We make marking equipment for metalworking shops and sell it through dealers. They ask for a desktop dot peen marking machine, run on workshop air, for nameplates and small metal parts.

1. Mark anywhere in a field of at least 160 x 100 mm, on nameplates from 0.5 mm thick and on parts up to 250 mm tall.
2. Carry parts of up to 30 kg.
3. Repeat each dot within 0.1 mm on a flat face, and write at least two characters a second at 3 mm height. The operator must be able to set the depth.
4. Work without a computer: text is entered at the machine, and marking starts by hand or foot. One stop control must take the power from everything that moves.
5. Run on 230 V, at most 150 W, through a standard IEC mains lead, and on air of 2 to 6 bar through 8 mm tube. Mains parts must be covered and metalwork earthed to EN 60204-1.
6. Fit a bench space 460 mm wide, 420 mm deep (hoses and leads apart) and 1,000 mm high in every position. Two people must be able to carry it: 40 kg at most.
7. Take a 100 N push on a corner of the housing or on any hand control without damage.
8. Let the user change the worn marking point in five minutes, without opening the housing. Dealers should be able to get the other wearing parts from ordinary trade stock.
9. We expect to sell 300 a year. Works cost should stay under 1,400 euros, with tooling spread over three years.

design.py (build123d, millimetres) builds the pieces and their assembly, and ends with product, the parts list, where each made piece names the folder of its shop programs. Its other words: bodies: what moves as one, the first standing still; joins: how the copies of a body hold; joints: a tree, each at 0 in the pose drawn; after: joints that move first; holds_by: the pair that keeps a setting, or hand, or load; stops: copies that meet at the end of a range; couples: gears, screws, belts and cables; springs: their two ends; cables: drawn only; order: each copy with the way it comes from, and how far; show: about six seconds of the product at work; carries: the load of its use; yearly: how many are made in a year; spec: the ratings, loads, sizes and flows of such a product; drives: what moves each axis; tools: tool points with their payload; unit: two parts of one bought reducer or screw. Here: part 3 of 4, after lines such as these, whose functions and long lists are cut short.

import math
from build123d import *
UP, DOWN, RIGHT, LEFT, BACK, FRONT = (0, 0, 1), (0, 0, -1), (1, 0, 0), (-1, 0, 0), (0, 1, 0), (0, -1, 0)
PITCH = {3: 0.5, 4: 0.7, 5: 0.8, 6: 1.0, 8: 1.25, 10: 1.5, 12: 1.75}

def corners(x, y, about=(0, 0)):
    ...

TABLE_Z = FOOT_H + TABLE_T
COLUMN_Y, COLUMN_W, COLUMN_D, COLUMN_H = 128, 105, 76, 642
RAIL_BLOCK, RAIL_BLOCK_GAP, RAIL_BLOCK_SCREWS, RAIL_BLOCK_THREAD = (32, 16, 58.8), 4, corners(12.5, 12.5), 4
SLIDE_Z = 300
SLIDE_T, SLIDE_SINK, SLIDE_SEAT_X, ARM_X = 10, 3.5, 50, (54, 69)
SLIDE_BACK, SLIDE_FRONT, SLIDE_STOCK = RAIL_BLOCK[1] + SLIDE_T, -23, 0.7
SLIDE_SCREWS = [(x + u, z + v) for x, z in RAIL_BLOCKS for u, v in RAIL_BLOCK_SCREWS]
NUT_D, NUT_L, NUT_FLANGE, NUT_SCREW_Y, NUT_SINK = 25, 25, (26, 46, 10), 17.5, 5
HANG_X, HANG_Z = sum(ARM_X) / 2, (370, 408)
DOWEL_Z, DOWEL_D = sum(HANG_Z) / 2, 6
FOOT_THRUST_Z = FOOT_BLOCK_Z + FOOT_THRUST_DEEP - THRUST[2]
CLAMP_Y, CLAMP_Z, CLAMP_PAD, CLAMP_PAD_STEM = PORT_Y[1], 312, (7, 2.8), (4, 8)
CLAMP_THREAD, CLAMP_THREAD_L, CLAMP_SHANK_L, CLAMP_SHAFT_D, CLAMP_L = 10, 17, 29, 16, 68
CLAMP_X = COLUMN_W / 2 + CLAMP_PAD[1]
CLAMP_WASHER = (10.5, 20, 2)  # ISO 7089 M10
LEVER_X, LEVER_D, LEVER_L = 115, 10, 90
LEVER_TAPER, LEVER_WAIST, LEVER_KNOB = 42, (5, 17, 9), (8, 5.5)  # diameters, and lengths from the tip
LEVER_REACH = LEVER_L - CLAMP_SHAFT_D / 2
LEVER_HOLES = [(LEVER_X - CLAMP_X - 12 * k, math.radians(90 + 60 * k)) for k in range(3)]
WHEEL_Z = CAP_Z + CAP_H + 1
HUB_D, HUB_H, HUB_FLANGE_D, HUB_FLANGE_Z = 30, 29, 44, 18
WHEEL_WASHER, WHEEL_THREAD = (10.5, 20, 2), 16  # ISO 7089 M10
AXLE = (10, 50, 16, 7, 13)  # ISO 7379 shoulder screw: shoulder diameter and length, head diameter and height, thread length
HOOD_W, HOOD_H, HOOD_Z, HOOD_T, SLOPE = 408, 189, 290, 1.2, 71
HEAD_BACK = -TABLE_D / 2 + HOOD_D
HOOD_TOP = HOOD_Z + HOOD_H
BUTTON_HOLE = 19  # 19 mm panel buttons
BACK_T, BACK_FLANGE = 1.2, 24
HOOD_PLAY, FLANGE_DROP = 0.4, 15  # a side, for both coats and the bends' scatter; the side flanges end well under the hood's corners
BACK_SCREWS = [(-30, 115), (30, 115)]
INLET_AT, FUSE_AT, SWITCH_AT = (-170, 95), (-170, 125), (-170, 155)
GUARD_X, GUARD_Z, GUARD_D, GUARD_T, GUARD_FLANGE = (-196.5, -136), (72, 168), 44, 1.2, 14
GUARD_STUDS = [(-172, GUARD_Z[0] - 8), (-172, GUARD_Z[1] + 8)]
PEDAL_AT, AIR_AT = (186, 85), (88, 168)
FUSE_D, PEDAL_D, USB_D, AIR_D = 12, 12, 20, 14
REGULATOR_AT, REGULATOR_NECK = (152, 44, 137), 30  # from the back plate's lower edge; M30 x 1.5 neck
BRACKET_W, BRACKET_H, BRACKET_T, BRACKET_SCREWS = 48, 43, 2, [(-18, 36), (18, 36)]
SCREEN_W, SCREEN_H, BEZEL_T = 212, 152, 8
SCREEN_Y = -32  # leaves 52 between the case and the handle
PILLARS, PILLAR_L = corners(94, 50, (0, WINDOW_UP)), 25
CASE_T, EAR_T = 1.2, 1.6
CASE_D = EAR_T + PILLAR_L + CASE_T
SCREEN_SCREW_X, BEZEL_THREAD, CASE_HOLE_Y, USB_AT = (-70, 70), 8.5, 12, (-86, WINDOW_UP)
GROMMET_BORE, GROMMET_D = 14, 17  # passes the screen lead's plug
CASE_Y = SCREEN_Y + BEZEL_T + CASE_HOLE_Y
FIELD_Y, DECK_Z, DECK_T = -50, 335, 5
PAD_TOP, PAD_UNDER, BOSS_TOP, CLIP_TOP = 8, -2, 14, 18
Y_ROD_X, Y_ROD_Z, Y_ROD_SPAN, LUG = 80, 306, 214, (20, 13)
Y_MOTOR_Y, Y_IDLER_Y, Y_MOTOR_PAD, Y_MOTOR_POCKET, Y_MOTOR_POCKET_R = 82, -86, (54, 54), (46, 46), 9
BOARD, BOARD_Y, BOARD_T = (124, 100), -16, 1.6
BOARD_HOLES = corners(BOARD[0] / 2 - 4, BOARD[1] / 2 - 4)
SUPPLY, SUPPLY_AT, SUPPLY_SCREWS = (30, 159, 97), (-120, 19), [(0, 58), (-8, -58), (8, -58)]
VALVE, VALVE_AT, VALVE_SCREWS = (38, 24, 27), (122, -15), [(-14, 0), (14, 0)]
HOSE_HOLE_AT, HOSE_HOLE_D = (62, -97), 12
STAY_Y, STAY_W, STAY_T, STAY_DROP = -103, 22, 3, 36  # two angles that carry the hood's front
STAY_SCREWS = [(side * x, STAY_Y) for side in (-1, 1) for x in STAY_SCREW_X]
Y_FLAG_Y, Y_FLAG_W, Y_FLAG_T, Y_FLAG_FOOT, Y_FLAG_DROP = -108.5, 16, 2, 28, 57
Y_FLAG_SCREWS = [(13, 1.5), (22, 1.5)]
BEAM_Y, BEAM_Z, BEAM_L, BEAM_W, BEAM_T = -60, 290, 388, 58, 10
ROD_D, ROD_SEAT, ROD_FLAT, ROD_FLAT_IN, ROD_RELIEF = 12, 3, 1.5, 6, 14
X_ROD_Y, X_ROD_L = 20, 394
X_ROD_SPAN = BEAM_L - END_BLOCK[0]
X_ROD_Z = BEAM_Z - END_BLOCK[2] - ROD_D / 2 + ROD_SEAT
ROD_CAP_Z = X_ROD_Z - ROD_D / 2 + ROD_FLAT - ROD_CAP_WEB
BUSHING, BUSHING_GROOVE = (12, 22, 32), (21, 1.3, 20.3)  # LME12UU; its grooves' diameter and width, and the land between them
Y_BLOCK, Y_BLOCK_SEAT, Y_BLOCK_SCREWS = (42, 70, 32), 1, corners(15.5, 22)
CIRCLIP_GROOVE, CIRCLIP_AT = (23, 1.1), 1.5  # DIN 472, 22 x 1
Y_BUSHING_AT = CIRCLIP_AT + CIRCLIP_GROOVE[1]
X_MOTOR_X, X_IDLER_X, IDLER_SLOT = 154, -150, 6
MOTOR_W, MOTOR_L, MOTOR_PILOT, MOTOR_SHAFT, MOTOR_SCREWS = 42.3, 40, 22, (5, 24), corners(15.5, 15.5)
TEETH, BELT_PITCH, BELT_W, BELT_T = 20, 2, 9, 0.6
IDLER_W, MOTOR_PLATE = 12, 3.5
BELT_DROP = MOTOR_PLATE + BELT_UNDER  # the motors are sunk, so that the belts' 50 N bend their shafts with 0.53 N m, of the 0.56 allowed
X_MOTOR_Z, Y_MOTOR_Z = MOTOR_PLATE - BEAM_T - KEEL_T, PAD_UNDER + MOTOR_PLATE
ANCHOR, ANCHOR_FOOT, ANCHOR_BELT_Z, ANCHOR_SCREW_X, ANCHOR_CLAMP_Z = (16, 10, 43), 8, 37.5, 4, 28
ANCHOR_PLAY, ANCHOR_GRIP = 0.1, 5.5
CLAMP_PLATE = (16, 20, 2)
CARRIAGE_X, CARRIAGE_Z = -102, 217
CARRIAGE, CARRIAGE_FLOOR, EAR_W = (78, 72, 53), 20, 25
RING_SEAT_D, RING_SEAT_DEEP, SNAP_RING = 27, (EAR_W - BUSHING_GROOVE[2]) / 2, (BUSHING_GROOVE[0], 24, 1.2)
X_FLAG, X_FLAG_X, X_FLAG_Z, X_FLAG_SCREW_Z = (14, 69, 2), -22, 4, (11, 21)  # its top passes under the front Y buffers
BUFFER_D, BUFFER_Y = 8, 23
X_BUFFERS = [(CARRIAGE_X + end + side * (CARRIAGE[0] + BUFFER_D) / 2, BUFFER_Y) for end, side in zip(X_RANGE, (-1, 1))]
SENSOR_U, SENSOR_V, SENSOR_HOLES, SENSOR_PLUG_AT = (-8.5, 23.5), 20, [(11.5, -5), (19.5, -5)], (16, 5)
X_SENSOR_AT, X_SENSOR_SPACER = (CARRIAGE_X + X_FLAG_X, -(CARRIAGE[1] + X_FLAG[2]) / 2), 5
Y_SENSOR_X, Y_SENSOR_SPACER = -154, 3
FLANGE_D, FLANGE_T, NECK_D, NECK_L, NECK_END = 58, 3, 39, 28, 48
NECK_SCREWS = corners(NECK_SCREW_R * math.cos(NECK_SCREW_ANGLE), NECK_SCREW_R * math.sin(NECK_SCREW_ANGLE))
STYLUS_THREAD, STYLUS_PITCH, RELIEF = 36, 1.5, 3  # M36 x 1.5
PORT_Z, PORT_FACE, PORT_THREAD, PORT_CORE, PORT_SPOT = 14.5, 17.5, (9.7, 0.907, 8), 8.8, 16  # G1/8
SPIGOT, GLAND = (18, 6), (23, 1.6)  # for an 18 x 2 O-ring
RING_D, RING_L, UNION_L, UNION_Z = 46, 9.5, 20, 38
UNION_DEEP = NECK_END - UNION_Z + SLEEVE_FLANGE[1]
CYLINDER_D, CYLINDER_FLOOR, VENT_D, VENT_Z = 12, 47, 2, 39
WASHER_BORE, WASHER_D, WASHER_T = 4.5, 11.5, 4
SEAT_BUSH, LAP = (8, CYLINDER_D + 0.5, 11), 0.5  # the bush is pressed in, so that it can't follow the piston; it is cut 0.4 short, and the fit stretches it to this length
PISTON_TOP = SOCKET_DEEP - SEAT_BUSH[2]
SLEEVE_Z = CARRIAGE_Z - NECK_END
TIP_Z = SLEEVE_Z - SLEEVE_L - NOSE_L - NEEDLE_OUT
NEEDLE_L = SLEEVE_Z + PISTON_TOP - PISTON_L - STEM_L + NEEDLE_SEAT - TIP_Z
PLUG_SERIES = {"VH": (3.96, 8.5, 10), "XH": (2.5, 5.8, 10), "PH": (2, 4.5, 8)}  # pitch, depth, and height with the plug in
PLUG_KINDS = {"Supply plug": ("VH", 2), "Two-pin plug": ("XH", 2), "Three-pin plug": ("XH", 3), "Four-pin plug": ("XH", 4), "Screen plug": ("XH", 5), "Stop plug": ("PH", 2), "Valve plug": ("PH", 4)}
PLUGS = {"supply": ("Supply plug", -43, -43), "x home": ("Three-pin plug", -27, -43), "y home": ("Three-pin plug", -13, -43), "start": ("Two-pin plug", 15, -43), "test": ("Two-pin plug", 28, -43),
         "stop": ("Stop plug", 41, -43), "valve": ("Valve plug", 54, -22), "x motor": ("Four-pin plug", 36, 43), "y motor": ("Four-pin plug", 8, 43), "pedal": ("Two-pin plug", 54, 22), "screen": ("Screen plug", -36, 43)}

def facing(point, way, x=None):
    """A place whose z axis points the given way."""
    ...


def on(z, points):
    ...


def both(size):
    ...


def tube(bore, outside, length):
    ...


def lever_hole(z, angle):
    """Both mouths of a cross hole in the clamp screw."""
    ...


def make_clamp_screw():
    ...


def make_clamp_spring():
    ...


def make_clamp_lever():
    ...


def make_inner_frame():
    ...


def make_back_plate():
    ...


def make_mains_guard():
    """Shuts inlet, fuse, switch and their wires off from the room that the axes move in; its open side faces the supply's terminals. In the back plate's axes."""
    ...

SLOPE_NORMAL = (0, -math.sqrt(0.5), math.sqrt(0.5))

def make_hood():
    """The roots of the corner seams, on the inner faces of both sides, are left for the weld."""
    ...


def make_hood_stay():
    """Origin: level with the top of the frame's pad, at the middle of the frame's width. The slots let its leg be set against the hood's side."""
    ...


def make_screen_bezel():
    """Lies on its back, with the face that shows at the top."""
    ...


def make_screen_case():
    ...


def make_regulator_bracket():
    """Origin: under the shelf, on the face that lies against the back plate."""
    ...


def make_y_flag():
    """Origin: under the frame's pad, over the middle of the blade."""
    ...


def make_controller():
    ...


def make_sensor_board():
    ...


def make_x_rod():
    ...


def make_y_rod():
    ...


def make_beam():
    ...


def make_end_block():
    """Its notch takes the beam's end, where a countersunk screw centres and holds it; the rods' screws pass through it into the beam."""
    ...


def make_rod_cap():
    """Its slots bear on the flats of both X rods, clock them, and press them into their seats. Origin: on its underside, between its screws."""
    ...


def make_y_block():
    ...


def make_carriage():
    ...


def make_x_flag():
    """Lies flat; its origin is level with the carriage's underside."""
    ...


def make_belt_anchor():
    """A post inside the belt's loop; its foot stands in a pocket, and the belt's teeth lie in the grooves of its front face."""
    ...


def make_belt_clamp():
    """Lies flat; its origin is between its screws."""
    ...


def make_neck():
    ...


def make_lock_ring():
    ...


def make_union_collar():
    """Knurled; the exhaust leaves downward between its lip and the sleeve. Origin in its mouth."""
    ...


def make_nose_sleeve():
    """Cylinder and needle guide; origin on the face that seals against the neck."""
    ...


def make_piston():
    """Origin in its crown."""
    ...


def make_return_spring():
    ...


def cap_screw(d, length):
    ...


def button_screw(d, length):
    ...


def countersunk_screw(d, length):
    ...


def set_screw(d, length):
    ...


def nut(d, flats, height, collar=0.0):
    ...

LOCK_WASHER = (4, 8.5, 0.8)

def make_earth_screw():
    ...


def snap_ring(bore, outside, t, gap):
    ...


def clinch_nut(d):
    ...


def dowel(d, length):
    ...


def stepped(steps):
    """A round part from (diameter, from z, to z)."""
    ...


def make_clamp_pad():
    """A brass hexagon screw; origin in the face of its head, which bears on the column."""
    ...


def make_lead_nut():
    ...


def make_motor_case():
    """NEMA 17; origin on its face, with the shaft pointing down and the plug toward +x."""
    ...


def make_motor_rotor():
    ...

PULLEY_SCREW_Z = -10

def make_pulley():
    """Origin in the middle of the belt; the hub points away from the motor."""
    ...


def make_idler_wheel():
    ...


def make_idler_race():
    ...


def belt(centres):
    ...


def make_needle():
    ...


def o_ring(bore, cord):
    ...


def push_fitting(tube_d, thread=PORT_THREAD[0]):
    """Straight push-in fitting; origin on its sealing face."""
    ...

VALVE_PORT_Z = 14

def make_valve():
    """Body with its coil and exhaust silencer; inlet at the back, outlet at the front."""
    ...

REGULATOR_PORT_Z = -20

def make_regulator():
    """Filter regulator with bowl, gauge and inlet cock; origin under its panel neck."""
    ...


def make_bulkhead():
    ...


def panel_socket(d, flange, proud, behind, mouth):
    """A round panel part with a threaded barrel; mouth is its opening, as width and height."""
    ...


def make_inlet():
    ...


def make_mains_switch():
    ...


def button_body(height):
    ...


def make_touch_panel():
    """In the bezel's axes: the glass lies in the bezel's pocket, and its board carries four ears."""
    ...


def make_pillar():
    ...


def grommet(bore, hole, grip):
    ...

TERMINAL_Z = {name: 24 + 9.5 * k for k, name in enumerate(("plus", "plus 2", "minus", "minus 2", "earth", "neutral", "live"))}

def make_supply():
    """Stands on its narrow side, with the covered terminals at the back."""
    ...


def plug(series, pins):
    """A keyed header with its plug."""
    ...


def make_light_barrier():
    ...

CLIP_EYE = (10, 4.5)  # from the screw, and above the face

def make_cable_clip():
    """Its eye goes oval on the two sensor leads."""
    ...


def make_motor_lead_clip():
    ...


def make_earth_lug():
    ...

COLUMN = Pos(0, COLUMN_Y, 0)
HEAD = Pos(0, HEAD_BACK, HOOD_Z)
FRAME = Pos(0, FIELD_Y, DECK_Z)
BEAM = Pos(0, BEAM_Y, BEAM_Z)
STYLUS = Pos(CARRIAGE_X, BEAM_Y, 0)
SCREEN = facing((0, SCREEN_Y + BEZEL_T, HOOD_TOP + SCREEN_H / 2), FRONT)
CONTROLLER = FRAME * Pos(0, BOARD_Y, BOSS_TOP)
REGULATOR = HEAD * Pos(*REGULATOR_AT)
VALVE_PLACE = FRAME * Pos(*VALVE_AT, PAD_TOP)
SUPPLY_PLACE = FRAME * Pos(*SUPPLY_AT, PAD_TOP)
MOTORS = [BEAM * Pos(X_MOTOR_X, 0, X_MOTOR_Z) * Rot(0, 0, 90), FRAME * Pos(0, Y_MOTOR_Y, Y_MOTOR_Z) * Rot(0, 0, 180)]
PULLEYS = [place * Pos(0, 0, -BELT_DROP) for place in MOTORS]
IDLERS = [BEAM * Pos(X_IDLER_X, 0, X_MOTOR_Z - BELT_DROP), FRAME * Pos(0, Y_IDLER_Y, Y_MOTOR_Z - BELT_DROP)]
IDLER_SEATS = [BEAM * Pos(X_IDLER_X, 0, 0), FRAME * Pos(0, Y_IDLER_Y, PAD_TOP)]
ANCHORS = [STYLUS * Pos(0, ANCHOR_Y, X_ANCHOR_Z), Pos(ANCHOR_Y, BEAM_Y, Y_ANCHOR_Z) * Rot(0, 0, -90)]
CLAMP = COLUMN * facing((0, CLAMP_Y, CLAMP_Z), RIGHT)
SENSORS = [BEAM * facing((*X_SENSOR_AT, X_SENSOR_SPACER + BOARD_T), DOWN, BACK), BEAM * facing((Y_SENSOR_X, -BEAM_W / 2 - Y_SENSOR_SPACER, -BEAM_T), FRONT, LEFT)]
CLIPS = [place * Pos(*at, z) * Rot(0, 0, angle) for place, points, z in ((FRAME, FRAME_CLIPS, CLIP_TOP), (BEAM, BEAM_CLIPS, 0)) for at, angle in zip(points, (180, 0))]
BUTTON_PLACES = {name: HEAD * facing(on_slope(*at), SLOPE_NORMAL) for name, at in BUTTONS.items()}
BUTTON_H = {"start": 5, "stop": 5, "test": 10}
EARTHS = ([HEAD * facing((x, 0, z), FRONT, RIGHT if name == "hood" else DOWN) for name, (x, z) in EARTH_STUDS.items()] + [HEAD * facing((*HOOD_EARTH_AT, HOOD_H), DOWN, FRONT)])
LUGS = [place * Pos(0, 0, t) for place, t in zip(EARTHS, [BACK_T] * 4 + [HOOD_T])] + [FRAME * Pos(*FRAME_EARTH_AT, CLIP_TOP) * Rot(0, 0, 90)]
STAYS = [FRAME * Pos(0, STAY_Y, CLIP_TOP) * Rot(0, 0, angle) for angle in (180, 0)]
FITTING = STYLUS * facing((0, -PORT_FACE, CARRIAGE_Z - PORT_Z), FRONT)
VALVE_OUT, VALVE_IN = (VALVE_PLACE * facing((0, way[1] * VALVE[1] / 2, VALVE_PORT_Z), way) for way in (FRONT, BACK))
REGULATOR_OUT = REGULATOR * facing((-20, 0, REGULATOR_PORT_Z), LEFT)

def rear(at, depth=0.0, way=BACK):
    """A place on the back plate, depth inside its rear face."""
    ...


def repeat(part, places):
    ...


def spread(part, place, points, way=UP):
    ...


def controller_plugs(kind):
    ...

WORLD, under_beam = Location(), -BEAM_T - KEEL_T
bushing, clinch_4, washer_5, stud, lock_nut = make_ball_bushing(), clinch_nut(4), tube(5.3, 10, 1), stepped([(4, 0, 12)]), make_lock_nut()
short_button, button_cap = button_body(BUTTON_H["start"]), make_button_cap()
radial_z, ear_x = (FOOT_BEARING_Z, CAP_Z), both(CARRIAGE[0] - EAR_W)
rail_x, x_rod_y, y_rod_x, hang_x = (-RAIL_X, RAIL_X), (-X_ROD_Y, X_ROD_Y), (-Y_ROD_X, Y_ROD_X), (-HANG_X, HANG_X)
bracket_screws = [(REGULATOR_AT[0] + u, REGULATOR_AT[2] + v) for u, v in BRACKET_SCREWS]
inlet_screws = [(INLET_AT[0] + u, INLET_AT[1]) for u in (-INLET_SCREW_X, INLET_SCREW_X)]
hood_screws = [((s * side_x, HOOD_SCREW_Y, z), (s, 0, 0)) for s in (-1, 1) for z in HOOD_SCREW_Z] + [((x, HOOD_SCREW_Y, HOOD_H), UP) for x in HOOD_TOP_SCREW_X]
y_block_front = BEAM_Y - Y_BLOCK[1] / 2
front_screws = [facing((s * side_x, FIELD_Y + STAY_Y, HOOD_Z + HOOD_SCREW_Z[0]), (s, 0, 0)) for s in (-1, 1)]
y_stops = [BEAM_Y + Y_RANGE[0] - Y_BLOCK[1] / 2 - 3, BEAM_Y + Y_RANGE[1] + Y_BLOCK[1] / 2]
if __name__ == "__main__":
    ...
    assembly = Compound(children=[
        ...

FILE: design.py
        *spread(cap_screw(3, 10), COLUMN, [(x, SLIDE_BACK - SLIDE_SINK, SLIDE_Z + z) for x, z in SLIDE_SCREWS], BACK),  # Rail block screw
        COLUMN * Pos(0, 0, SLIDE_Z) * make_lead_nut(),  # Lead nut-1
        *spread(cap_screw(4, 16), COLUMN, [(0, y, SLIDE_Z - NUT_FLANGE[2] + NUT_SINK) for y in (-NUT_SCREW_Y, NUT_SCREW_Y)], DOWN),  # Lead nut screw
        CLAMP * Pos(0, 0, COLUMN_W / 2) * make_clamp_pad(),  # Clamp pad-1
        CLAMP * Pos(0, 0, CLAMP_X) * make_clamp_screw(),  # Clamp screw-1
        CLAMP * Pos(0, 0, ARM_X[1]) * tube(*CLAMP_WASHER),  # Clamp washer-1
        CLAMP * Pos(0, 0, ARM_X[1] + CLAMP_WASHER[2]) * make_clamp_spring(),  # Clamp spring-1
        COLUMN * facing((LEVER_X, CLAMP_Y, CLAMP_Z + CLAMP_SHAFT_D / 2), DOWN) * make_clamp_lever(),  # Clamp lever-1
        *spread(dowel(DOWEL_D, 20), WORLD, [(x, HEAD_BACK + 10, DOWEL_Z) for x in hang_x], FRONT),  # Head dowel
        *spread(cap_screw(8, 100), COLUMN, [(x, SLIDE_BACK, z) for x in hang_x for z in HANG_Z], BACK),  # Hanging bolt

        FRAME * make_inner_frame(),  # Inner frame-1
        HEAD * make_back_plate(),  # Back plate-1
        *repeat(button_screw(5, 12), [rear(at) for at in BACK_SCREWS]),  # Back plate screw
        *[HEAD * facing(p, tuple(-v for v in way)) * Pos(0, 0, HOOD_T + HOOD_PLAY * abs(way[0]) + BACK_T) * clinch_4 for p, way in hood_screws],  # Hood nut
        *[rear(at, BACK_T, FRONT) * clinch_4 for at in bracket_screws],  # Bracket nut
        *repeat(clinch_nut(3), [rear(at, BACK_T, FRONT) for at in inlet_screws]),  # Inlet nut
        HEAD * make_hood(),  # Hood-1
        *repeat(cap_screw(4, 6), [HEAD * facing(p, way) for p, way in hood_screws]),  # Hood screw
        *repeat(make_hood_stay(), STAYS),  # Hood stay
        *spread(cap_screw(4, 10), FRAME, on(CLIP_TOP + STAY_T, STAY_SCREWS)),  # Stay screw
        *repeat(clinch_4, [place * facing((0, 0, -HOOD_T - STAY_T), DOWN) for place in front_screws]),  # Stay nut
        *repeat(button_screw(4, 8), front_screws),  # Hood front screw
        BUTTON_PLACES["start"] * short_button,  # Start button-1
        BUTTON_PLACES["stop"] * short_button,  # Stop button-1
        BUTTON_PLACES["test"] * button_body(BUTTON_H["test"]),  # Test button-1
        BUTTON_PLACES["start"] * Pos(0, 0, BUTTON_H["start"]) * button_cap,  # Green cap-1
        BUTTON_PLACES["stop"] * Pos(0, 0, BUTTON_H["stop"]) * button_cap,  # Red cap-1
        BUTTON_PLACES["test"] * Pos(0, 0, BUTTON_H["test"]) * button_cap,  # Yellow cap-1
        *repeat(nut(BUTTON_HOLE, 22, 3), [place * Pos(0, 0, -HOOD_T - 3) for place in BUTTON_PLACES.values()]),  # Button nut
        SCREEN * make_screen_bezel(),  # Screen bezel-1
        SCREEN * make_touch_panel(),  # Touch panel-1
        *spread(make_pillar(), SCREEN, on(-EAR_T, PILLARS), DOWN),  # Screen pillar
        SCREEN * make_screen_case(),  # Screen case-1
        *spread(button_screw(3, 6), SCREEN, on(-CASE_D, PILLARS), DOWN),  # Screen case screw
        *spread(clinch_4, WORLD, [(x, CASE_Y, HOOD_TOP + CASE_T) for x in SCREEN_SCREW_X]),  # Screen nut
        *spread(cap_screw(4, 6), WORLD, [(x, CASE_Y, HOOD_TOP - HOOD_T) for x in SCREEN_SCREW_X], DOWN),  # Screen screw
        *spread(cap_screw(4, 8), WORLD, [(x, SCREEN_Y + BEZEL_T / 2, HOOD_TOP - HOOD_T) for x in SCREEN_SCREW_X], DOWN),  # Bezel screw
        Pos(0, CASE_Y, HOOD_TOP - HOOD_T) * grommet(GROMMET_BORE, GROMMET_D, HOOD_T + CASE_T),  # Screen grommet-1

        rear(INLET_AT) * make_inlet(),  # Mains inlet-1
        *repeat(button_screw(3, 8), [rear(at, -3) for at in inlet_screws]),  # Inlet screw
        rear(FUSE_AT) * panel_socket(FUSE_D, 15, 8, 26, (8, 1.2)),  # Fuse holder-1
        rear(SWITCH_AT) * make_mains_switch(),  # Mains switch-1
        rear(PEDAL_AT) * panel_socket(PEDAL_D, 15, 6, 16, (9, 9)),  # Pedal socket-1
        *repeat(nut(12, 15, 3), [rear(at, BACK_T, FRONT) for at in (FUSE_AT, PEDAL_AT)]),  # Socket nut
        SCREEN * facing((*USB_AT, -CASE_D), DOWN) * panel_socket(USB_D, 25, 3, 20, (13, 5.7)),  # USB socket-1
        SCREEN * Pos(*USB_AT, CASE_T - CASE_D) * nut(USB_D, 24, 3),  # USB nut-1
        *repeat(stud, EARTHS),  # Earth stud
        *repeat(make_earth_lug(), LUGS),  # Earth lug
        *repeat(lock_nut, [place * Pos(0, 0, 0.8) for place in LUGS[:5]]),  # Earth nut
        LUGS[5] * Pos(0, 0, 0.8) * make_earth_screw(),  # Earth screw-1
        HEAD * make_mains_guard(),  # Mains guard-1
        *repeat(stud, [rear(at, 0, FRONT) for at in GUARD_STUDS]),  # Guard stud
        *repeat(lock_nut, [rear(at, BACK_T + GUARD_T, FRONT) for at in GUARD_STUDS]),  # Guard nut
        SUPPLY_PLACE * make_supply(),  # Power supply-1
        *spread(cap_screw(3, 14), SUPPLY_PLACE, on(PAD_UNDER - PAD_TOP, SUPPLY_SCREWS), DOWN),  # Supply screw
        CONTROLLER * make_controller(),  # Controller-1
        *spread(cap_screw(3, 8), CONTROLLER, on(BOARD_T, BOARD_HOLES)),  # Controller screw
        *controller_plugs("Supply plug"),  # Supply plug
        *controller_plugs("Two-pin plug"),  # Two-pin plug
        *controller_plugs("Three-pin plug"),  # Three-pin plug
        *controller_plugs("Four-pin plug"),  # Four-pin plug
        *controller_plugs("Screen plug"),  # Screen plug
        *controller_plugs("Stop plug"),  # Stop plug
        *controller_plugs("Valve plug"),  # Valve plug
        *repeat(make_cable_clip(), CLIPS[::2]),  # Cable clip
        *repeat(make_motor_lead_clip(), CLIPS[1::2]),  # Motor lead clip
        *repeat(button_screw(4, 8), [place * Pos(0, 0, 2) for place in CLIPS]),  # Clip screw

        HEAD * Pos(REGULATOR_AT[0], 0, REGULATOR_AT[2]) * make_regulator_bracket(),  # Regulator bracket-1
        *repeat(button_screw(4, 8), [rear(at, -BRACKET_T) for at in bracket_screws]),  # Bracket screw
        REGULATOR * make_regulator(),  # Filter regulator-1
        REGULATOR * Pos(0, 0, BRACKET_T) * nut(REGULATOR_NECK, 34, 6),  # Regulator nut-1
        rear(AIR_AT) * make_bulkhead(),  # Air bulkhead-1
        rear(AIR_AT, BACK_T, FRONT) * nut(AIR_D, 17, 4),  # Bulkhead nut-1
        VALVE_PLACE * make_valve(),  # Valve-1
        *spread(cap_screw(4, 35), VALVE_PLACE, on(VALVE[2], VALVE_SCREWS)),  # Valve screw
        *repeat(push_fitting(8), (REGULATOR_OUT, VALVE_IN)),  # Supply fitting
        *repeat(push_fitting(6), (VALVE_OUT, FITTING)),  # Hose fitting
        FRAME * Pos(*HOSE_HOLE_AT, 0) * grommet(9, HOSE_HOLE_D, DECK_T),  # Hose grommet-1

        *repeat(make_y_rod(), [Pos(x, FIELD_Y, Y_ROD_Z) * Rot(0, 0, 90) for x in y_rod_x]),  # Y rod
        *spread(cap_screw(6, 22), WORLD, on(Y_ROD_Z - ROD_D / 2 + ROD_FLAT, corners(Y_ROD_X, Y_ROD_SPAN / 2, (0, FIELD_Y))), DOWN),  # Y rod screw
        *spread(tube(ROD_D - 0.2, 28, 3), WORLD, [(x, y, Y_ROD_Z) for y in y_stops for x in y_rod_x], BACK),  # Y buffer
        FRAME * Pos(Y_SENSOR_X, Y_FLAG_Y, PAD_UNDER) * make_y_flag(),  # Y flag-1
        *spread(cap_screw(3, 6), FRAME * Pos(Y_SENSOR_X, Y_FLAG_Y, 0), on(PAD_UNDER - Y_FLAG_T, Y_FLAG_SCREWS), DOWN),  # Y flag screw
        *repeat(make_motor_case(), MOTORS),  # Stepper case
        *repeat(make_motor_rotor(), MOTORS),  # Stepper rotor
        *repeat(cap_screw(3, 8), [place * facing(p, DOWN) for place in MOTORS for p in on(-MOTOR_PLATE, MOTOR_SCREWS)]),  # Motor screw
        *repeat(make_pulley(), PULLEYS),  # Pulley
        *repeat(set_screw(3, 5), [place * facing((*at, PULLEY_SCREW_Z), way) for place in PULLEYS for at, way in (((7, 0), RIGHT), ((0, 7.5), BACK))]),  # Pulley screw
        *repeat(make_idler_wheel(), IDLERS),  # Idler wheel
        *repeat(make_idler_race(), IDLERS),  # Idler race
        *repeat(button_screw(5, 40), [place * facing((0, 0, -IDLER_W / 2), DOWN) for place in IDLERS]),  # Idler screw
        *repeat(washer_5, [place * Pos(0, 0, IDLER_W / 2) for place in IDLERS] + IDLER_SEATS),  # Idler washer
        *repeat(nut(5, 8, 4.7, 1.5), [place * Pos(0, 0, 1) for place in IDLER_SEATS]),  # Idler nut
        BEAM * Pos((X_MOTOR_X + X_IDLER_X) / 2, 0, X_MOTOR_Z - BELT_DROP) * belt(X_MOTOR_X - X_IDLER_X),  # X belt-1
        FRAME * Pos(0, (Y_MOTOR_Y + Y_IDLER_Y) / 2, Y_MOTOR_Z - BELT_DROP) * Rot(0, 0, 90) * belt(Y_MOTOR_Y - Y_IDLER_Y),  # Y belt-1
        *repeat(make_belt_anchor(), ANCHORS),  # Belt anchor
        *repeat(make_belt_clamp(), [place * facing((0, -ANCHOR[1] / 2, ANCHOR_CLAMP_Z), FRONT) for place in ANCHORS]),  # Belt clamp

        *repeat(cap_screw(3, 10), [place * facing((x, -ANCHOR[1] / 2 - CLAMP_PLATE[2], ANCHOR_CLAMP_Z), FRONT) for place in ANCHORS for x in (-ANCHOR_SCREW_X, ANCHOR_SCREW_X)]),  # Belt clamp screw
        *repeat(cap_screw(3, 12), [place * facing((x, 0, -ANCHOR_GRIP), DOWN) for place in ANCHORS for x in (-ANCHOR_SCREW_X, ANCHOR_SCREW_X)]),  # Anchor screw

        BEAM * make_beam(),  # Beam-1
        *spread(make_y_block(), BEAM, [(x, 0, -Y_BLOCK_SEAT) for x in y_rod_x]),  # Y block
        *spread(bushing, WORLD, [(x, y_block_front + Y_BUSHING_AT + k * BUSHING[2], Y_ROD_Z) for k in (1, 0) for x in y_rod_x], BACK),  # Y bushing
        *spread(snap_ring(18.5, CIRCLIP_GROOVE[0], 1, 6), WORLD, [(x, y_block_front + Y_BUSHING_AT, Y_ROD_Z) for x in y_rod_x], FRONT),  # Y circlip
        *spread(cap_screw(4, 40), BEAM, [(x + u, v, Y_BLOCK[2] - Y_BLOCK_SEAT) for x in y_rod_x for u, v in Y_BLOCK_SCREWS]),  # Y block screw
        *spread(make_end_block(), BEAM, [(x, 0, 0) for x in both(X_ROD_SPAN)]),  # End block
        *spread(countersunk_screw(4, 20), BEAM, [(x, 0, 0) for x in both(X_ROD_SPAN)]),  # End block screw
        *repeat(make_rod_cap(), [Pos(x, BEAM_Y, ROD_CAP_Z) * Rot(0, 0, angle) for x, angle in zip(both(X_ROD_SPAN), (180, 0))]),  # Rod cap
        *spread(make_x_rod(), WORLD, [(0, BEAM_Y + y, X_ROD_Z) for y in x_rod_y]),  # X rod
        *spread(cap_screw(6, 45), WORLD, on(ROD_CAP_Z, corners(X_ROD_SPAN / 2, X_ROD_Y, (0, BEAM_Y))), DOWN),  # X rod screw
        *spread(stepped([(3, -6, 0), (BUFFER_D, 0, 8)]), BEAM, on(under_beam, X_BUFFERS), DOWN),  # X buffer
        *repeat(make_sensor_board(), SENSORS),  # Sensor board
        *repeat(make_light_barrier(), [place * Pos(0, 0, BOARD_T) for place in SENSORS]),  # Light barrier
        *repeat(plug("PH", 3), [place * facing((*SENSOR_PLUG_AT, 0), DOWN) for place in SENSORS]),  # Sensor plug
        *spread(tube(3.2, 5.5, X_SENSOR_SPACER), SENSORS[0], on(BOARD_T, SENSOR_HOLES)),  # X sensor spacer
        *spread(cap_screw(3, 12), SENSORS[0], on(0, SENSOR_HOLES), DOWN),  # X sensor screw
        *spread(tube(3.2, 5.5, Y_SENSOR_SPACER), SENSORS[1], on(0, SENSOR_HOLES), DOWN),  # Y sensor spacer
        *spread(button_screw(3, 10), SENSORS[1], on(BOARD_T, SENSOR_HOLES)),  # Y sensor screw

        STYLUS * Pos(0, 0, CARRIAGE_Z) * make_carriage(),  # Carriage-1
        *spread(bushing, STYLUS, [(x - BUSHING[2] / 2, y, X_ROD_Z) for x in ear_x for y in x_rod_y], RIGHT),  # X bushing
        *spread(snap_ring(*SNAP_RING, 2), STYLUS, [(x + u - SNAP_RING[2] / 2, y, X_ROD_Z) for x in ear_x for u in both(BUSHING_GROOVE[2] + SNAP_RING[2]) for y in x_rod_y], RIGHT),  # X snap ring
        STYLUS * facing((X_FLAG_X, -CARRIAGE[1] / 2, CARRIAGE_Z), FRONT) * make_x_flag(),  # X flag-1
        *spread(button_screw(3, 8), STYLUS, [(X_FLAG_X, -CARRIAGE[1] / 2 - X_FLAG[2], CARRIAGE_Z + z) for z in X_FLAG_SCREW_Z], FRONT),  # X flag screw
        STYLUS * Pos(0, 0, CARRIAGE_Z) * make_neck(),  # Neck-1
        *spread(button_screw(4, 10), STYLUS, on(CARRIAGE_Z - FLANGE_T, NECK_SCREWS), DOWN),  # Neck screw
        STYLUS * Pos(0, 0, CARRIAGE_Z - UNION_Z) * make_lock_ring(),  # Lock ring-1
        STYLUS * Pos(0, 0, CARRIAGE_Z - UNION_Z) * make_union_collar(),  # Union collar-1
        STYLUS * Pos(0, 0, SLEEVE_Z + GLAND[1] / 2) * o_ring(SPIGOT[0], 2),  # O-ring-1
        STYLUS * Pos(0, 0, SLEEVE_Z) * make_nose_sleeve(),  # Nose sleeve-1
        STYLUS * Pos(0, 0, SLEEVE_Z - CYLINDER_FLOOR) * tube(WASHER_BORE, WASHER_D, WASHER_T),  # Buffer washer-1
        STYLUS * Pos(0, 0, SLEEVE_Z - CYLINDER_FLOOR + WASHER_T) * make_return_spring(),  # Return spring-1
        STYLUS * Pos(0, 0, SLEEVE_Z + PISTON_TOP) * make_piston(),  # Piston-1
        STYLUS * Pos(0, 0, SLEEVE_Z + PISTON_TOP) * tube(*SEAT_BUSH),  # Seat bush-1
        STYLUS * Pos(0, 0, TIP_Z) * make_needle(),  # Needle-1
    ])


# ---------------------------------------------------------------- product


def copies(name, *numbers):
    return [f"{name}-{n}" for n in numbers or (1,)]


def every(name, count):
    return copies(name, *range(1, count + 1))


def made(name, material, finish, **more):
    return {name: {"folder": name.lower().replace(" ", "_"), "material": material, "finish": finish, **more}}


def bought(names, what, finish=None, material=None, grams=None, **more):
    given = {"bought": what, "finish": finish, "material": material, "grams": grams, **more}
    return {name: {k: v for k, v in given.items() if v is not None} for name in names.split(", ")}


def thread(male, d, pitch, start, end):
    """Start and end are points, or heights on the piece's axis."""
    start, end = (p if isinstance(p, tuple) else (0, 0, p) for p in (start, end))
    return {"male": male, "d": d, "pitch": pitch, "from": start, "to": end}


def put(pieces, way=UP, travel=30, **more):
    return {"put": pieces if isinstance(pieces, list) else [pieces if pieces[0] == "@" else pieces + "-1"], "from": way, "travel": travel, **more}


def group(name, first, *steps):
    return {"group": name, "steps": [{"put": first if isinstance(first, list) else [first + "-1"]}, *steps]}


def spot(place, x=0.0, y=0.0, z=0.0):
    return tuple(round(v, 2) for v in (place * Pos(x, y, z)).position)


def plug_top(name, side=0.0):
    kind, x, y = PLUGS[name]
    return spot(CONTROLLER, x + side, y, BOARD_T + PLUG_SERIES[PLUG_KINDS[kind][0]][2])


def lug_end(n):
    return spot(LUGS[n], 16, 0, 2.5)


def clip_eye(n, along, side=0.0):
    return spot(CLIPS[n], CLIP_EYE[0] + side, along, CLIP_EYE[1])


def terminal(name):
    return spot(SUPPLY_PLACE, 2, SUPPLY[1] / 2, TERMINAL_Z[name])


def behind(at, depth, x=0.0, z=0.0):
    return (at[0] + x, HEAD_BACK - depth, HOOD_Z + at[1] + z)


def cable(d, finish, *through):
    """Each point is (place, direction), on the head unless a body is named first."""
    return {"d": d, "finish": finish, "through": [list(p) if isinstance(p[0], str) else ["head", *p] for p in through]}


ALU, STEEL, S355, ALLOY_STEEL, STAINLESS = "aluminium 6061-T6", "mild steel S235", "structural steel S355", "alloy steel 42CrMo4", "stainless steel 304"
GREY, BLACK = "#c2c3c5 paint", "#333337 paint"
STEPPER = "stepper motor NEMA 17, 42 x 40, 1.8 deg, 1.5 A, 0.42 N m"
LEAD_SET, IDLER, THRUST_SET = "trapezoidal lead screw Tr16x4 with bronze flange nut, ends machined", "idler pulley GT2 20T, bore 5, on ball bearings", "thrust ball bearing 51100"
RAIL_SET, EXTRUSION = "linear guide MGN15, 430 long, with two MGN15H blocks, light preload", "aluminium 6063-T6"
START, STOP, TEST = (f"push button 19 mm, {what}, 24 V 3 A" for what in ("green, normally open", "red, latching, normally closed", "yellow, normally open"))
BARREL = [thread(True, BUTTON_HOLE, 1, 0, -14)]
G_MALE = [thread(True, *PORT_THREAD[:2], 0, -6)]
DEGREES_PER_MM = 360 / (TEETH * BELT_PITCH)
KNOB_RIM = Vector(LEVER_REACH - 1, LEVER_KNOB[0] / 2)
CLAMP_OPEN = round(180 + math.degrees(math.asin((COLUMN_Y + CLAMP_Y - HEAD_BACK) / KNOB_RIM.length) - math.atan2(KNOB_RIM.Y, KNOB_RIM.X)), 1)
SLOPE_IN = tuple(-v for v in SLOPE_NORMAL)
PLUG_COUNTS = {kind: sum(fitted == kind for fitted, *_ in PLUGS.values()) for kind in PLUG_KINDS}
PLUG_COPIES = [copy for kind, count in PLUG_COUNTS.items() for copy in every(kind, count)]

pieces = {
    **made("Table", STEEL, "#626366 paint"), **made("Rear fence", STEEL, "#58595c paint"), **made("Side fence", STEEL, "zinc steel"),
    **made("Column", EXTRUSION, "anodised aluminium"), **made("Column cover", EXTRUSION, "anodised aluminium"), **made("Foot block", ALU, "aluminium"), **made("Cap", ALU, "#666a73 paint"),
    **made("Lift slide", ALU, "aluminium", threads=[thread(False, CLAMP_THREAD, PITCH[CLAMP_THREAD], *[(x, CLAMP_Y, CLAMP_Z - SLIDE_Z) for x in reversed(ARM_X)])]),
    **made("Clamp spring", "spring steel", "steel"),
    **made("Clamp screw", ALLOY_STEEL, "zinc steel", threads=[thread(True, CLAMP_THREAD, PITCH[CLAMP_THREAD], 0, CLAMP_THREAD_L), *[thread(False, LEVER_D, PITCH[LEVER_D], *lever_hole(*at)) for at in LEVER_HOLES]]),
    **made("Clamp lever", ALLOY_STEEL, "zinc steel", threads=[thread(True, LEVER_D, PITCH[LEVER_D], 0, CLAMP_SHAFT_D + 1)]),
    **made("Handwheel", "aluminium A356", "polished aluminium"), **made("Handle", ALU, "polished aluminium"),
    **made("Inner frame", "aluminium A356", "aluminium"), **made("Back plate", "steel DC01", GREY), **made("Hood", "steel DC01", GREY), **made("Mains guard", "steel DC01", "zinc steel"),
    **made("Screen bezel", ALU, BLACK), **made("Screen case", "steel DC01", BLACK), **made("Regulator bracket", S355, "zinc steel"), **made("Hood stay", S355, "zinc steel"),
    **made("Y flag", S355, "zinc steel"), **made("X flag", STAINLESS, "stainless steel"), **made("Belt clamp", STAINLESS, "stainless steel"),
    **made("Controller", "FR4", "green plastic"), **made("Sensor board", "FR4", "green plastic"),
    **made("X rod", "hardened shaft steel", "chrome"), **made("Y rod", "hardened shaft steel", "chrome"),
    **made("Beam", ALU, "aluminium"), **made("End block", ALU, "aluminium"), **made("Rod cap", ALU, "aluminium"), **made("Y block", ALU, "aluminium"),
    **made("Carriage", ALU, "aluminium"), **made("Belt anchor", ALU, "aluminium"),
    **made("Neck", ALU, "aluminium", threads=[thread(True, STYLUS_THREAD, STYLUS_PITCH, -NECK_L - RELIEF, -NECK_END), thread(False, *PORT_THREAD[:2], (0, -PORT_FACE, -PORT_Z), (0, PORT_THREAD[2] - PORT_FACE, -PORT_Z))]),
    **made("Lock ring", "acetal (POM)", "black plastic", threads=[thread(False, STYLUS_THREAD, STYLUS_PITCH, 0, RING_L)]),
    **made("Union collar", ALU, "aluminium", threads=[thread(False, STYLUS_THREAD, STYLUS_PITCH, 0, RELIEF - UNION_DEEP)]),
    **made("Nose sleeve", "stainless steel 420", "stainless steel"), **made("Piston", "stainless steel 420", "chrome"),
    **made("Return spring", "spring steel", "steel"),

    **bought("Foot", "rubber foot 36 x 20 with steel washer, for M6", "black rubber", "rubber", 22),
    **bought("Foot screw", "ISO4762 M6x12"), **bought("Y rod screw", "ISO4762 M6x22"), **bought("Cap screw", "ISO4762 M6x45"), **bought("X rod screw", "ISO4762 M6x45", "blackened steel"),
    **bought("Column screw", "ISO4762 M8x30"), **bought("Hanging bolt", "ISO4762 M8x100"), **bought("Foot block screw", "ISO4762 M5x25"),
    **bought("Hood screw, Screen screw", "ISO4762 M4x6"), **bought("Bezel screw", "ISO4762 M4x8"), **bought("Stay screw", "ISO4762 M4x10"), **bought("Lead nut screw", "ISO4762 M4x16"),
    **bought("Cover foot screw", "ISO4762 M4x25"), **bought("Valve screw", "ISO4762 M4x35"), **bought("Y block screw, Cover head screw", "ISO4762 M4x40"), **bought("End block screw", "ISO10642 M4x20"),
    **bought("Y flag screw", "ISO4762 M3x6"), **bought("Controller screw, Motor screw", "ISO4762 M3x8"), **bought("Belt clamp screw, Rail block screw", "ISO4762 M3x10"),
    **bought("Anchor screw, Rail screw, X sensor screw", "ISO4762 M3x12"), **bought("Supply screw", "ISO4762 M3x14"),
    **bought("Fence screw, Back plate screw", "ISO7380 M5x12"), **bought("Idler screw", "ISO7380 M5x40"), **bought("Clip screw, Bracket screw, Hood front screw", "ISO7380 M4x8"),
    **bought("Neck screw", "ISO7380 M4x10"), **bought("Screen case screw", "ISO7380 M3x6"), **bought("Inlet screw, X flag screw", "ISO7380 M3x8"), **bought("Y sensor screw", "ISO7380 M3x10"),
    **bought("Handle washer", "ISO7089 M8"), **bought("Pulley screw", "ISO4026 M3x5"), **bought("Head dowel", "ISO2338 6x20"), **bought("Column dowel", "ISO2338 5x16"),
    **bought("Clamp pad", "hexagon screw ISO 4017 M4 x 8, brass", "brass", "brass", 2, threads=[thread(True, CLAMP_PAD_STEM[0], PITCH[4], CLAMP_PAD[1], CLAMP_PAD[1] + CLAMP_PAD_STEM[1])]),
    **bought("Wheel washer, Clamp washer, Screw end washer", "ISO7089 M10"), **bought("Wheel nut, Screw end nut", "ISO7040 M10"), **bought("Idler washer", "ISO7089 M5"), **bought("Idler nut", "ISO7040 M5"),
    **bought("Earth nut, Guard nut", "lock nut M4 with captive toothed washer", "zinc steel", "steel", 1, threads=[thread(False, 4, PITCH[4], LOCK_WASHER[2], LOCK_WASHER[2] + 3.2)]),
    **bought("Earth screw", "socket screw M4x8 with captive toothed washer", "zinc steel", "steel", 2, threads=[thread(True, 4, PITCH[4], 0, LOCK_WASHER[2] - 8)]),
    **bought("Hood nut, Stay nut, Bracket nut, Screen nut", "CLINCH M4"), **bought("Inlet nut", "CLINCH M3"), **bought("Earth stud, Guard stud", "STUD M4x12"), **bought("O-ring", "ORING 18x2", material="rubber NBR"),
    **bought("Bearing outer ring, Bearing inner ring", "BEARING 6000"), **bought("Thrust housing ring, Thrust shaft ring", THRUST_SET, "steel", "bearing steel 100Cr6", 10),
    **bought("Lead screw", LEAD_SET, "steel", "steel C45", 604, threads=[thread(True, 10, PITCH[10], WHEEL_Z - TABLE_Z + HUB_H, WHEEL_Z - TABLE_Z + HUB_H + WHEEL_THREAD),
                                                                         thread(True, 10, PITCH[10], FOOT_THRUST_Z - TABLE_Z, FOOT_THRUST_Z - TABLE_Z - WHEEL_THREAD)]),
    **bought("Lead nut", LEAD_SET, "bronze", "phosphor bronze", 140), **bought("Wheel key", "parallel key DIN 6885 A 3x3x18", "steel", "steel C45", 1),
    **bought("Handle axle", "shoulder screw ISO 7379 10 x 50, M8", "blackened steel", "steel", 45, threads=[thread(True, 8, 1.25, 0, -AXLE[4])]),
    **bought("Lift rail", RAIL_SET, "steel", "bearing steel 100Cr6", 455),
    **bought("Rail block", RAIL_SET, "steel", "bearing steel 100Cr6", 92, threads=[thread(False, 3, PITCH[3], (x, RAIL_BLOCK[1], z), (x, RAIL_BLOCK[1] - RAIL_BLOCK_THREAD, z)) for x, z in RAIL_BLOCK_SCREWS]),
    **bought("X bushing, Y bushing", "linear ball bushing LME12UU", "steel", "bearing steel 100Cr6", 41),
    **bought("X snap ring", "external snap ring 21 x 24 x 1.2 for LME12UU", "blackened steel", "spring steel", 1, flexible=True),
    **bought("Y circlip", "internal circlip DIN 472 22 x 1", "blackened steel", "spring steel", 1, flexible=True),
    **bought("Stepper case", STEPPER, "black paint", "steel", 215, threads=[thread(False, 3, 0.5, (x, y, 0), (x, y, 5)) for x, y in MOTOR_SCREWS]), **bought("Stepper rotor", STEPPER, "steel", "steel", 65),
    **bought("Pulley", "timing pulley GT2 20T, bore 5, for 9 mm belt", "black anodised aluminium", "aluminium", 7,
             threads=[thread(False, 3, 0.5, *[(r * x, r * y, PULLEY_SCREW_Z) for r in (8, 2.5)]) for x, y, _ in (RIGHT, BACK)]),
    **bought("Idler wheel", IDLER, "black anodised aluminium", "aluminium", 3), **bought("Idler race", IDLER, "steel", "steel", 3),
    **bought("X belt", "timing belt GT2 648 x 9, glass cord", "black rubber", "rubber CR", 8), **bought("Y belt", "timing belt GT2 376 x 9, glass cord", "black rubber", "rubber CR", 5),
    **bought("X buffer", "steel stop pin 8 x 8 with urethane sleeve and M3 stud", "black rubber", "rubber PU", 2, threads=[thread(True, 3, 0.5, 0, -6)]), **bought("Y buffer", "rubber buffer ring 12 x 28 x 3", "black rubber", "rubber", 2),
    **bought("Needle", f"carbide marking needle 4 x {NEEDLE_L:.0f}, 92 HRA", "steel", "tungsten carbide", 11), **bought("Buffer washer", "urethane washer 4.5 x 11.5 x 4, 90 Shore A", "black rubber", "rubber PU", 0.4),
    **bought("Seat bush", "urethane bush 8 x 12.5 x 10.6, 90 Shore A", "black rubber", "rubber PU", 0.8),
    **bought("Light barrier", "slotted light barrier ITR9608-F", "black plastic", "PC", 1), **bought("Sensor plug", "JST PH header with plug, 3 pins", "white plastic", "PA6", 0.5),
    **bought("X sensor spacer", "nylon spacer 3.2 x 5.5 x 5", "white plastic", "PA6", 0.2), **bought("Y sensor spacer", "nylon spacer 3.2 x 5.5 x 3", "white plastic", "PA6", 0.1),
    **bought("Supply plug", "JST VH header with plug, 2 pins, 10 A", "white plastic", "PA6", 2), **bought("Two-pin plug", "JST XH header with plug, 2 pins, 3 A", "white plastic", "PA6", 0.6),
    **bought("Three-pin plug", "JST XH header with plug, 3 pins, 3 A", "white plastic", "PA6", 0.8), **bought("Four-pin plug", "JST XH header with plug, 4 pins, 3 A", "white plastic", "PA6", 1),
    **bought("Screen plug", "JST XH header with plug, 5 pins, 3 A", "white plastic", "PA6", 1.2),
    **bought("Stop plug", "JST PH header with plug, 2 pins, 2 A", "white plastic", "PA6", 0.4), **bought("Valve plug", "JST PH header with plug, 4 pins, 2 A", "white plastic", "PA6", 0.6),
    **bought("Power supply", "enclosed power supply 100-240 V to 24 V 150 W with terminal cover", "aluminium", "aluminium", 480, threads=[thread(False, 3, 0.5, (x, y, 0), (x, y, 5)) for x, y in SUPPLY_SCREWS]),
    **bought("Mains inlet", "mains inlet IEC C14 250 V 10 A with insulating boot", "black plastic", "PA6 V0", 14), **bought("Mains switch", "rocker switch, two-pole, 250 V 6 A, with insulating boot", "black plastic", "PA6 V0", 6),
    **bought("Fuse holder", "shockproof panel fuse holder with insulating boot and fuse 5 x 20 T3.15A 250 V", "black plastic", "PA6 V0", 7, threads=[thread(True, FUSE_D, 1, 0, -10)]),
    **bought("Pedal socket", "foot switch socket GX12, 2 pins", "chrome", "zinc", 7, threads=[thread(True, PEDAL_D, 1, 0, -10)]),
    **bought("USB socket", "USB-A panel socket with angled lead", "black plastic", "PA6", 12, threads=[thread(True, USB_D, 1, 0, -10)]),
    **bought("Socket nut", "panel nut M12x1", "chrome", "brass", 2, threads=[thread(False, 12, 1, 0, 3)]), **bought("USB nut", "panel nut M20x1", "black plastic", "PA6", 1, threads=[thread(False, USB_D, 1, 0, 3)]),
    **bought("Earth lug", "ring terminal M4 for earth wires", "tin", "copper", 1), **bought("Cable clip", "nylon P-clip 4.8", "black plastic", "PA6", 1),
    **bought("Motor lead clip", "nylon P-clip 3.8", "black plastic", "PA6", 1),
    **bought("Screen grommet", "rubber grommet 14 x 17 for 2.4 mm panels", "black rubber", "rubber", 1), **bought("Hose grommet", "rubber grommet 9 x 12 for 5 mm panels", "black rubber", "rubber", 1),
    **bought("Start button", START, "black plastic", "PA6", 14, threads=BARREL), **bought("Green cap", START, "#10945a plastic", "PC", 1),
    **bought("Stop button", STOP, "black plastic", "PA6", 14, threads=BARREL), **bought("Red cap", STOP, "#d8302a plastic", "PC", 1),
    **bought("Test button", TEST, "black plastic", "PA6", 15, threads=BARREL), **bought("Yellow cap", TEST, "#eb9c1c plastic", "PC", 1),
    **bought("Button nut", "panel nut M19x1", "chrome", "brass", 3, threads=[thread(False, BUTTON_HOLE, 1, 0, 3)]),
    **bought("Touch panel", "7-inch serial touch screen module with USB host, 24 V 5 W", "#050506 plastic", "glass", 290),
    **bought("Screen pillar", "hexagon pillar M3 x 25, male and female", "brass", "brass", 5, threads=[thread(True, 3, 0.5, 0, -6), thread(False, 3, 0.5, PILLAR_L, PILLAR_L - 8)]),
    **bought("Filter regulator", "air filter regulator 0.05-0.85 MPa with gauge and shut-off cock, push-in for 8 mm tube", "#2b2b2e paint", "aluminium", 290,
             threads=[thread(True, REGULATOR_NECK, 1.5, 0, 12), thread(False, *PORT_THREAD[:2], (-20, 0, REGULATOR_PORT_Z), (-13, 0, REGULATOR_PORT_Z))]),
    **bought("Regulator nut", "panel nut M30x1.5", "black plastic", "PA6", 3, threads=[thread(False, REGULATOR_NECK, 1.5, 0, 6)]),
    **bought("Air bulkhead", "push-in bulkhead union for 8 mm tube", "chrome", "brass", 24, threads=[thread(True, AIR_D, 1, 0, -20)]),
    **bought("Bulkhead nut", "panel nut M14x1", "chrome", "brass", 3, threads=[thread(False, AIR_D, 1, 0, 4)]),
    **bought("Valve", "fast 3/2 solenoid valve, normally closed, G1/8, 200 L/min, 24 V 5 W, with silencer", "#2b2b2e paint", "aluminium", 130,
             threads=[thread(False, *PORT_THREAD[:2], (0, s * VALVE[1] / 2, VALVE_PORT_Z), (0, s * (VALVE[1] / 2 - 7), VALVE_PORT_Z)) for s in (-1, 1)]),
    **bought("Supply fitting", "push-in fitting G1/8 for 8 mm tube, with seal", "chrome", "brass", 11, threads=G_MALE), **bought("Hose fitting", "push-in fitting G1/8 for 6 mm tube, with seal", "#f2f2f2 plastic", "brass", 10, threads=G_MALE),
}

bodies = {
    "stand": ["Table-1"],
    "wheel": ["Lead screw-1", *every("Bearing inner ring", 2), *every("Thrust shaft ring", 2), "Screw end washer-1", "Screw end nut-1", "Wheel key-1", "Handwheel-1", "Wheel washer-1", "Wheel nut-1", "Handle washer-1", "Handle axle-1"],
    "handle": ["Handle-1"],
    "head": [copy for name, count in {
        "Lift slide": 1, "Rail block": 4, "Rail block screw": 16, "Lead nut": 1, "Lead nut screw": 2, "Clamp washer": 1, "Clamp spring": 1, "Head dowel": 2, "Hanging bolt": 4, "Inner frame": 1, "Back plate": 1, "Back plate screw": 2,
        "Mains guard": 1, "Guard stud": 2, "Guard nut": 2, "Hood nut": 6, "Bracket nut": 2, "Inlet nut": 2, "Hood": 1, "Hood screw": 6, "Hood stay": 2, "Stay screw": 4, "Stay nut": 2, "Hood front screw": 2,
        "Start button": 1, "Stop button": 1, "Test button": 1, "Green cap": 1, "Red cap": 1, "Yellow cap": 1, "Button nut": 3,
        "Screen bezel": 1, "Touch panel": 1, "Screen pillar": 4, "Screen case": 1, "Screen case screw": 4, "Screen nut": 2, "Screen screw": 2, "Bezel screw": 2, "Screen grommet": 1, "Mains inlet": 1, "Inlet screw": 2,
        "Fuse holder": 1, "Mains switch": 1, "Pedal socket": 1, "Socket nut": 2, "USB socket": 1, "USB nut": 1, "Earth stud": 5, "Earth lug": 6, "Earth nut": 5, "Earth screw": 1, "Power supply": 1, "Supply screw": 3,
        "Controller": 1, "Controller screw": 4, **PLUG_COUNTS, "Cable clip": 1, "Motor lead clip": 1, "Clip screw": 2, "Regulator bracket": 1, "Bracket screw": 2,
        "Filter regulator": 1, "Regulator nut": 1, "Air bulkhead": 1, "Bulkhead nut": 1, "Valve": 1, "Valve screw": 2, "Supply fitting": 2, "Hose fitting": 1, "Hose grommet": 1, "Y rod": 2, "Y rod screw": 4, "Y buffer": 4,
        "Y flag": 1, "Y flag screw": 2, "Y belt": 1}.items() for copy in every(name, count)]
    + ["Stepper case-2", *copies("Motor screw", 5, 6, 7, 8), "Idler race-2", "Idler screw-2", *copies("Idler washer", 2, 4), "Idler nut-2"],
    "clamp": ["Clamp screw-1", "Clamp pad-1", "Clamp lever-1"],
    "y rotor": ["Stepper rotor-2", "Pulley-2", *copies("Pulley screw", 3, 4)], "y idler": ["Idler wheel-2"],
    "beam": [copy for name, count in {
        "Beam": 1, "Y block": 2, "Y bushing": 4, "Y circlip": 2, "Y block screw": 8, "End block": 2, "End block screw": 2, "Rod cap": 2, "X rod": 2, "X rod screw": 4, "X buffer": 2,
        "Sensor board": 2, "Light barrier": 2, "Sensor plug": 2, "X sensor spacer": 2, "X sensor screw": 2, "Y sensor spacer": 2, "Y sensor screw": 2,
        "Stepper case": 1, "Motor screw": 4, "Idler race": 1, "Idler screw": 1, "Idler nut": 1, "X belt": 1}.items() for copy in every(name, count)]
    + [*copies("Idler washer", 1, 3), "Belt anchor-2", "Belt clamp-2", "Cable clip-2", "Motor lead clip-2", *[copy for name in ("Belt clamp screw", "Anchor screw", "Clip screw") for copy in copies(name, 3, 4)]],
    "x rotor": ["Stepper rotor-1", "Pulley-1", *every("Pulley screw", 2)], "x idler": ["Idler wheel-1"],
    "carriage": ["Carriage-1", *every("X bushing", 4), *every("X snap ring", 8), "X flag-1", *every("X flag screw", 2), "Belt anchor-1", "Belt clamp-1", *every("Belt clamp screw", 2), *every("Anchor screw", 2),
                 "Neck-1", *every("Neck screw", 4), "Hose fitting-2", "Lock ring-1", "Union collar-1", "O-ring-1", "Nose sleeve-1", "Seat bush-1", "Buffer washer-1", "Return spring-1"],
    "needle": ["Piston-1", "Needle-1"],
}

# Screws of rails, beam, carriage and pulleys and the clamp's brass pad go in with medium thread locker, and the clamp lever with a weak one; it has no join of its own. The lead screw's journals are ground to g6, so that its two inner rings go on by hand and it can slide in them by its end play
joins = [[copy, into, how] for names, into, how in (
    (every("Column dowel", 4), "Column-1", "press"), (every("Head dowel", 2), "Lift slide-1", "press"),
    (copies("Y buffer", 1, 3), "Y rod-1", "press"), (copies("Y buffer", 2, 4), "Y rod-2", "press"),
    *[(copies("X snap ring", k, k + 2), f"X bushing-{n}", "snap") for n, k in enumerate((1, 2, 5, 6), 1)], (["Y circlip-1"], "Y block-1", "snap"), (["Y circlip-2"], "Y block-2", "snap"),
    (["Bearing outer ring-1"], "Foot block-1", "press"), (["Bearing outer ring-2"], "Cap-1", "press"),
    (every("Bearing inner ring", 2), "Lead screw-1", "press"), (["Needle-1"], "Piston-1", "press"), (["Seat bush-1"], "Nose sleeve-1", "press"),
    (every("Hood nut", 6) + every("Bracket nut", 2) + every("Inlet nut", 2) + every("Earth stud", 4) + every("Guard stud", 2), "Back plate-1", "press"), (["Mains switch-1"], "Back plate-1", "snap"),
    (["Earth stud-5"], "Hood-1", "press"), (every("Screen nut", 2), "Screen case-1", "press"), (["Stay nut-1"], "Hood stay-1", "press"), (["Stay nut-2"], "Hood stay-2", "press"),
    (PLUG_COPIES, "Controller-1", "solder"),
    (["Light barrier-1", "Sensor plug-1"], "Sensor board-1", "solder"), (["Light barrier-2", "Sensor plug-2"], "Sensor board-2", "solder")) for copy in names]


def motor_steps(n, *sides):
    return group(f"motor {n}", [f"Stepper case-{n}", f"Stepper rotor-{n}"], put(copies("Pulley", n), DOWN), *[put(copies("Pulley screw", 2 * n - 1 + k), side, 10) for k, side in enumerate(sides)])


def idler_steps(n):
    return [put(copies("Idler washer", n), DOWN), put([f"Idler race-{n}", f"Idler wheel-{n}"], DOWN), put(copies("Idler screw", n), DOWN, 45), put(copies("Idler washer", n + 2)), put(copies("Idler nut", n))]


def sensor_steps(n, parts, plug_side):
    return group(f"sensor {n}", copies("Sensor board", n), put(copies("Light barrier", n), parts, 10), put(copies("Sensor plug", n), plug_side, 10))


# The column lies in a cradle until the table and its feet are on. The left rail and its blocks are tightened last, while the slide is run along the right one.
# The nut at the lead screw's lower end is run on until 2.6 of thread show, and the wheel nut is tightened until the screw has 0.2 of end play, which leaves room for the column's growth in the warm. Each belt is tensioned to 25 N a run by its idler's slot.
# The Y blocks are put on their rods first; the beam is screwed to them through the deck, the left block first, so the right one sits where its rod puts it.
# A belt comes off downward once its idler and the four screws of its rods are slackened, and the needle cartridge unscrews by hand.
# The hood is held 200 over the head while its earth wire is nutted on and its four leads are plugged in; after eight screws it lifts as far again, and is unplugged there.
order = [
    {"put": ["Column-1"]}, put(copies("Column dowel", 1, 2), DOWN, 15), put(copies("Column dowel", 3, 4), UP, 15),
    put(every("Lift rail", 2), BACK), put(every("Rail screw", 22), BACK), put(copies("Rail block", 1, 3), UP, 380), put(copies("Rail block", 2, 4), UP, 320),
    group("slide", "Lift slide", put(every("Head dowel", 2), FRONT, 15), put(["Lead nut-1", "Lead screw-1"], DOWN, 470), put(every("Lead nut screw", 2), DOWN)),
    put("@slide", BACK, 100), put(every("Rail block screw", 16), BACK),
    group("foot block", "Foot block", put(["Bearing outer ring-1", "Bearing inner ring-1"])), put("@foot block", DOWN, 220), put(every("Foot block screw", 2), BACK),
    put(["Thrust housing ring-2", "Thrust shaft ring-2"], DOWN, 200), put("Screw end washer", DOWN, 200), put("Screw end nut", DOWN, 200),
    group("cap", "Cap", put(["Bearing outer ring-2", "Bearing inner ring-2"], DOWN), put(["Thrust housing ring-1", "Thrust shaft ring-1"])),
    put("@cap", UP, 100), put(every("Cap screw", 4), UP, 60), put("Column cover", BACK), put(every("Cover head screw", 2), UP, 60),
    put("Table", DOWN), put(every("Column screw", 4) + every("Cover foot screw", 2), DOWN, 35), put(every("Foot", 4), DOWN), put(every("Foot screw", 4), DOWN),
    put("Wheel key", RIGHT, 10), put("Handwheel", UP, 60), put("Wheel washer"), put("Wheel nut"), put("Handle washer"), put("Handle"), put("Handle axle", UP, 100),
    group("clamp", "Clamp screw", put("Clamp pad", LEFT, 10), put("Clamp spring", LEFT, 35), put("Clamp washer", LEFT)), put("@clamp", RIGHT), put("Clamp lever", DOWN, 25),

    motor_steps(1, BACK, LEFT), motor_steps(2, LEFT, FRONT), sensor_steps(1, DOWN, UP), sensor_steps(2, FRONT, BACK),
    *[group(f"y guide {n}", copies("Y block", n), put(copies("Y bushing", n), FRONT, 70), put(copies("Y bushing", n + 2), FRONT, 40), put(copies("Y circlip", n), FRONT, 10),
            put(copies("Y rod", n), FRONT, 170), put(copies("Y buffer", n), FRONT), put(copies("Y buffer", n + 2), BACK)) for n in (1, 2)],
    group("carriage", "Carriage", put(copies("X bushing", 1, 2), LEFT, 35), put(copies("X bushing", 3, 4), RIGHT, 35), put(copies("X snap ring", 1, 2), LEFT, 10), put(copies("X snap ring", 7, 8), RIGHT, 10),
          {"put": copies("X snap ring", 3, 4), "path": [(10, 0, 0), (0, 0, 35)]}, {"put": copies("X snap ring", 5, 6), "path": [(-10, 0, 0), (0, 0, 35)]},
          put("Belt anchor", UP, 45), put(every("Anchor screw", 2), DOWN), put(copies("X rod", 2), RIGHT, 345)),
    group("piston", "Piston", put("Needle", DOWN, 20)),
    group("cartridge", "Nose sleeve", put("Buffer washer", UP, 60), put("Return spring", UP, 60),
          put("@piston", UP, 100), put("Seat bush", UP, 15), put("O-ring", UP, 15), put("Union collar", DOWN, 100)),
    group("beam", "Beam", put("@motor 1", UP, 40), put(every("Motor screw", 4), DOWN), *idler_steps(1),
          {"put": ["X belt-1"], "in_place": "threaded"}, put(every("X buffer", 2), DOWN), put(every("End block", 2), DOWN), put(every("End block screw", 2)),
          put("@carriage", DOWN, 50), put("Belt clamp", FRONT), put(every("Belt clamp screw", 2), FRONT), put("X rod", RIGHT, 400), put(every("Rod cap", 2), DOWN), put(every("X rod screw", 4), DOWN, 50),
          put("X flag", FRONT), put(every("X flag screw", 2), FRONT),
          put(every("X sensor spacer", 2)), put("@sensor 1"), put(every("X sensor screw", 2)), put(every("Y sensor spacer", 2), FRONT), put("@sensor 2", FRONT), put(every("Y sensor screw", 2), FRONT),
          put(["Cable clip-2", "Motor lead clip-2"]), put(copies("Clip screw", 3, 4))),
    group("controller", "Controller", put(PLUG_COPIES, UP, 10)),
    group("valve", "Valve", put(copies("Supply fitting", 2), BACK, 10), put("Hose fitting", FRONT, 10)),
    group("regulator", "Filter regulator", put("Supply fitting", LEFT, 10)),
    group("back", "Back plate", put(copies("Hood nut", 1, 2), RIGHT, 10), put(copies("Hood nut", 3, 4), LEFT, 10), put(copies("Hood nut", 5, 6), DOWN, 10),
          put(every("Bracket nut", 2) + every("Inlet nut", 2), FRONT, 10), put(every("Earth stud", 4) + every("Guard stud", 2), BACK, 15), put(every("Earth lug", 4), FRONT), put(every("Earth nut", 4), FRONT),
          put(["Mains inlet-1", "Fuse holder-1", "Mains switch-1", "Pedal socket-1", "Air bulkhead-1"], BACK), put(every("Inlet screw", 2), BACK),
          put([*every("Socket nut", 2), "Bulkhead nut-1"], FRONT), put("Mains guard", FRONT), put(every("Guard nut", 2), FRONT),
          put("Regulator bracket", BACK), put(every("Bracket screw", 2), BACK), put("@regulator", DOWN, 50), put("Regulator nut", UP, 45)),
    *[group(f"stay {n}", copies("Hood stay", n), put(copies("Stay nut", n), side, 10)) for n, side in ((1, RIGHT), (2, LEFT))],
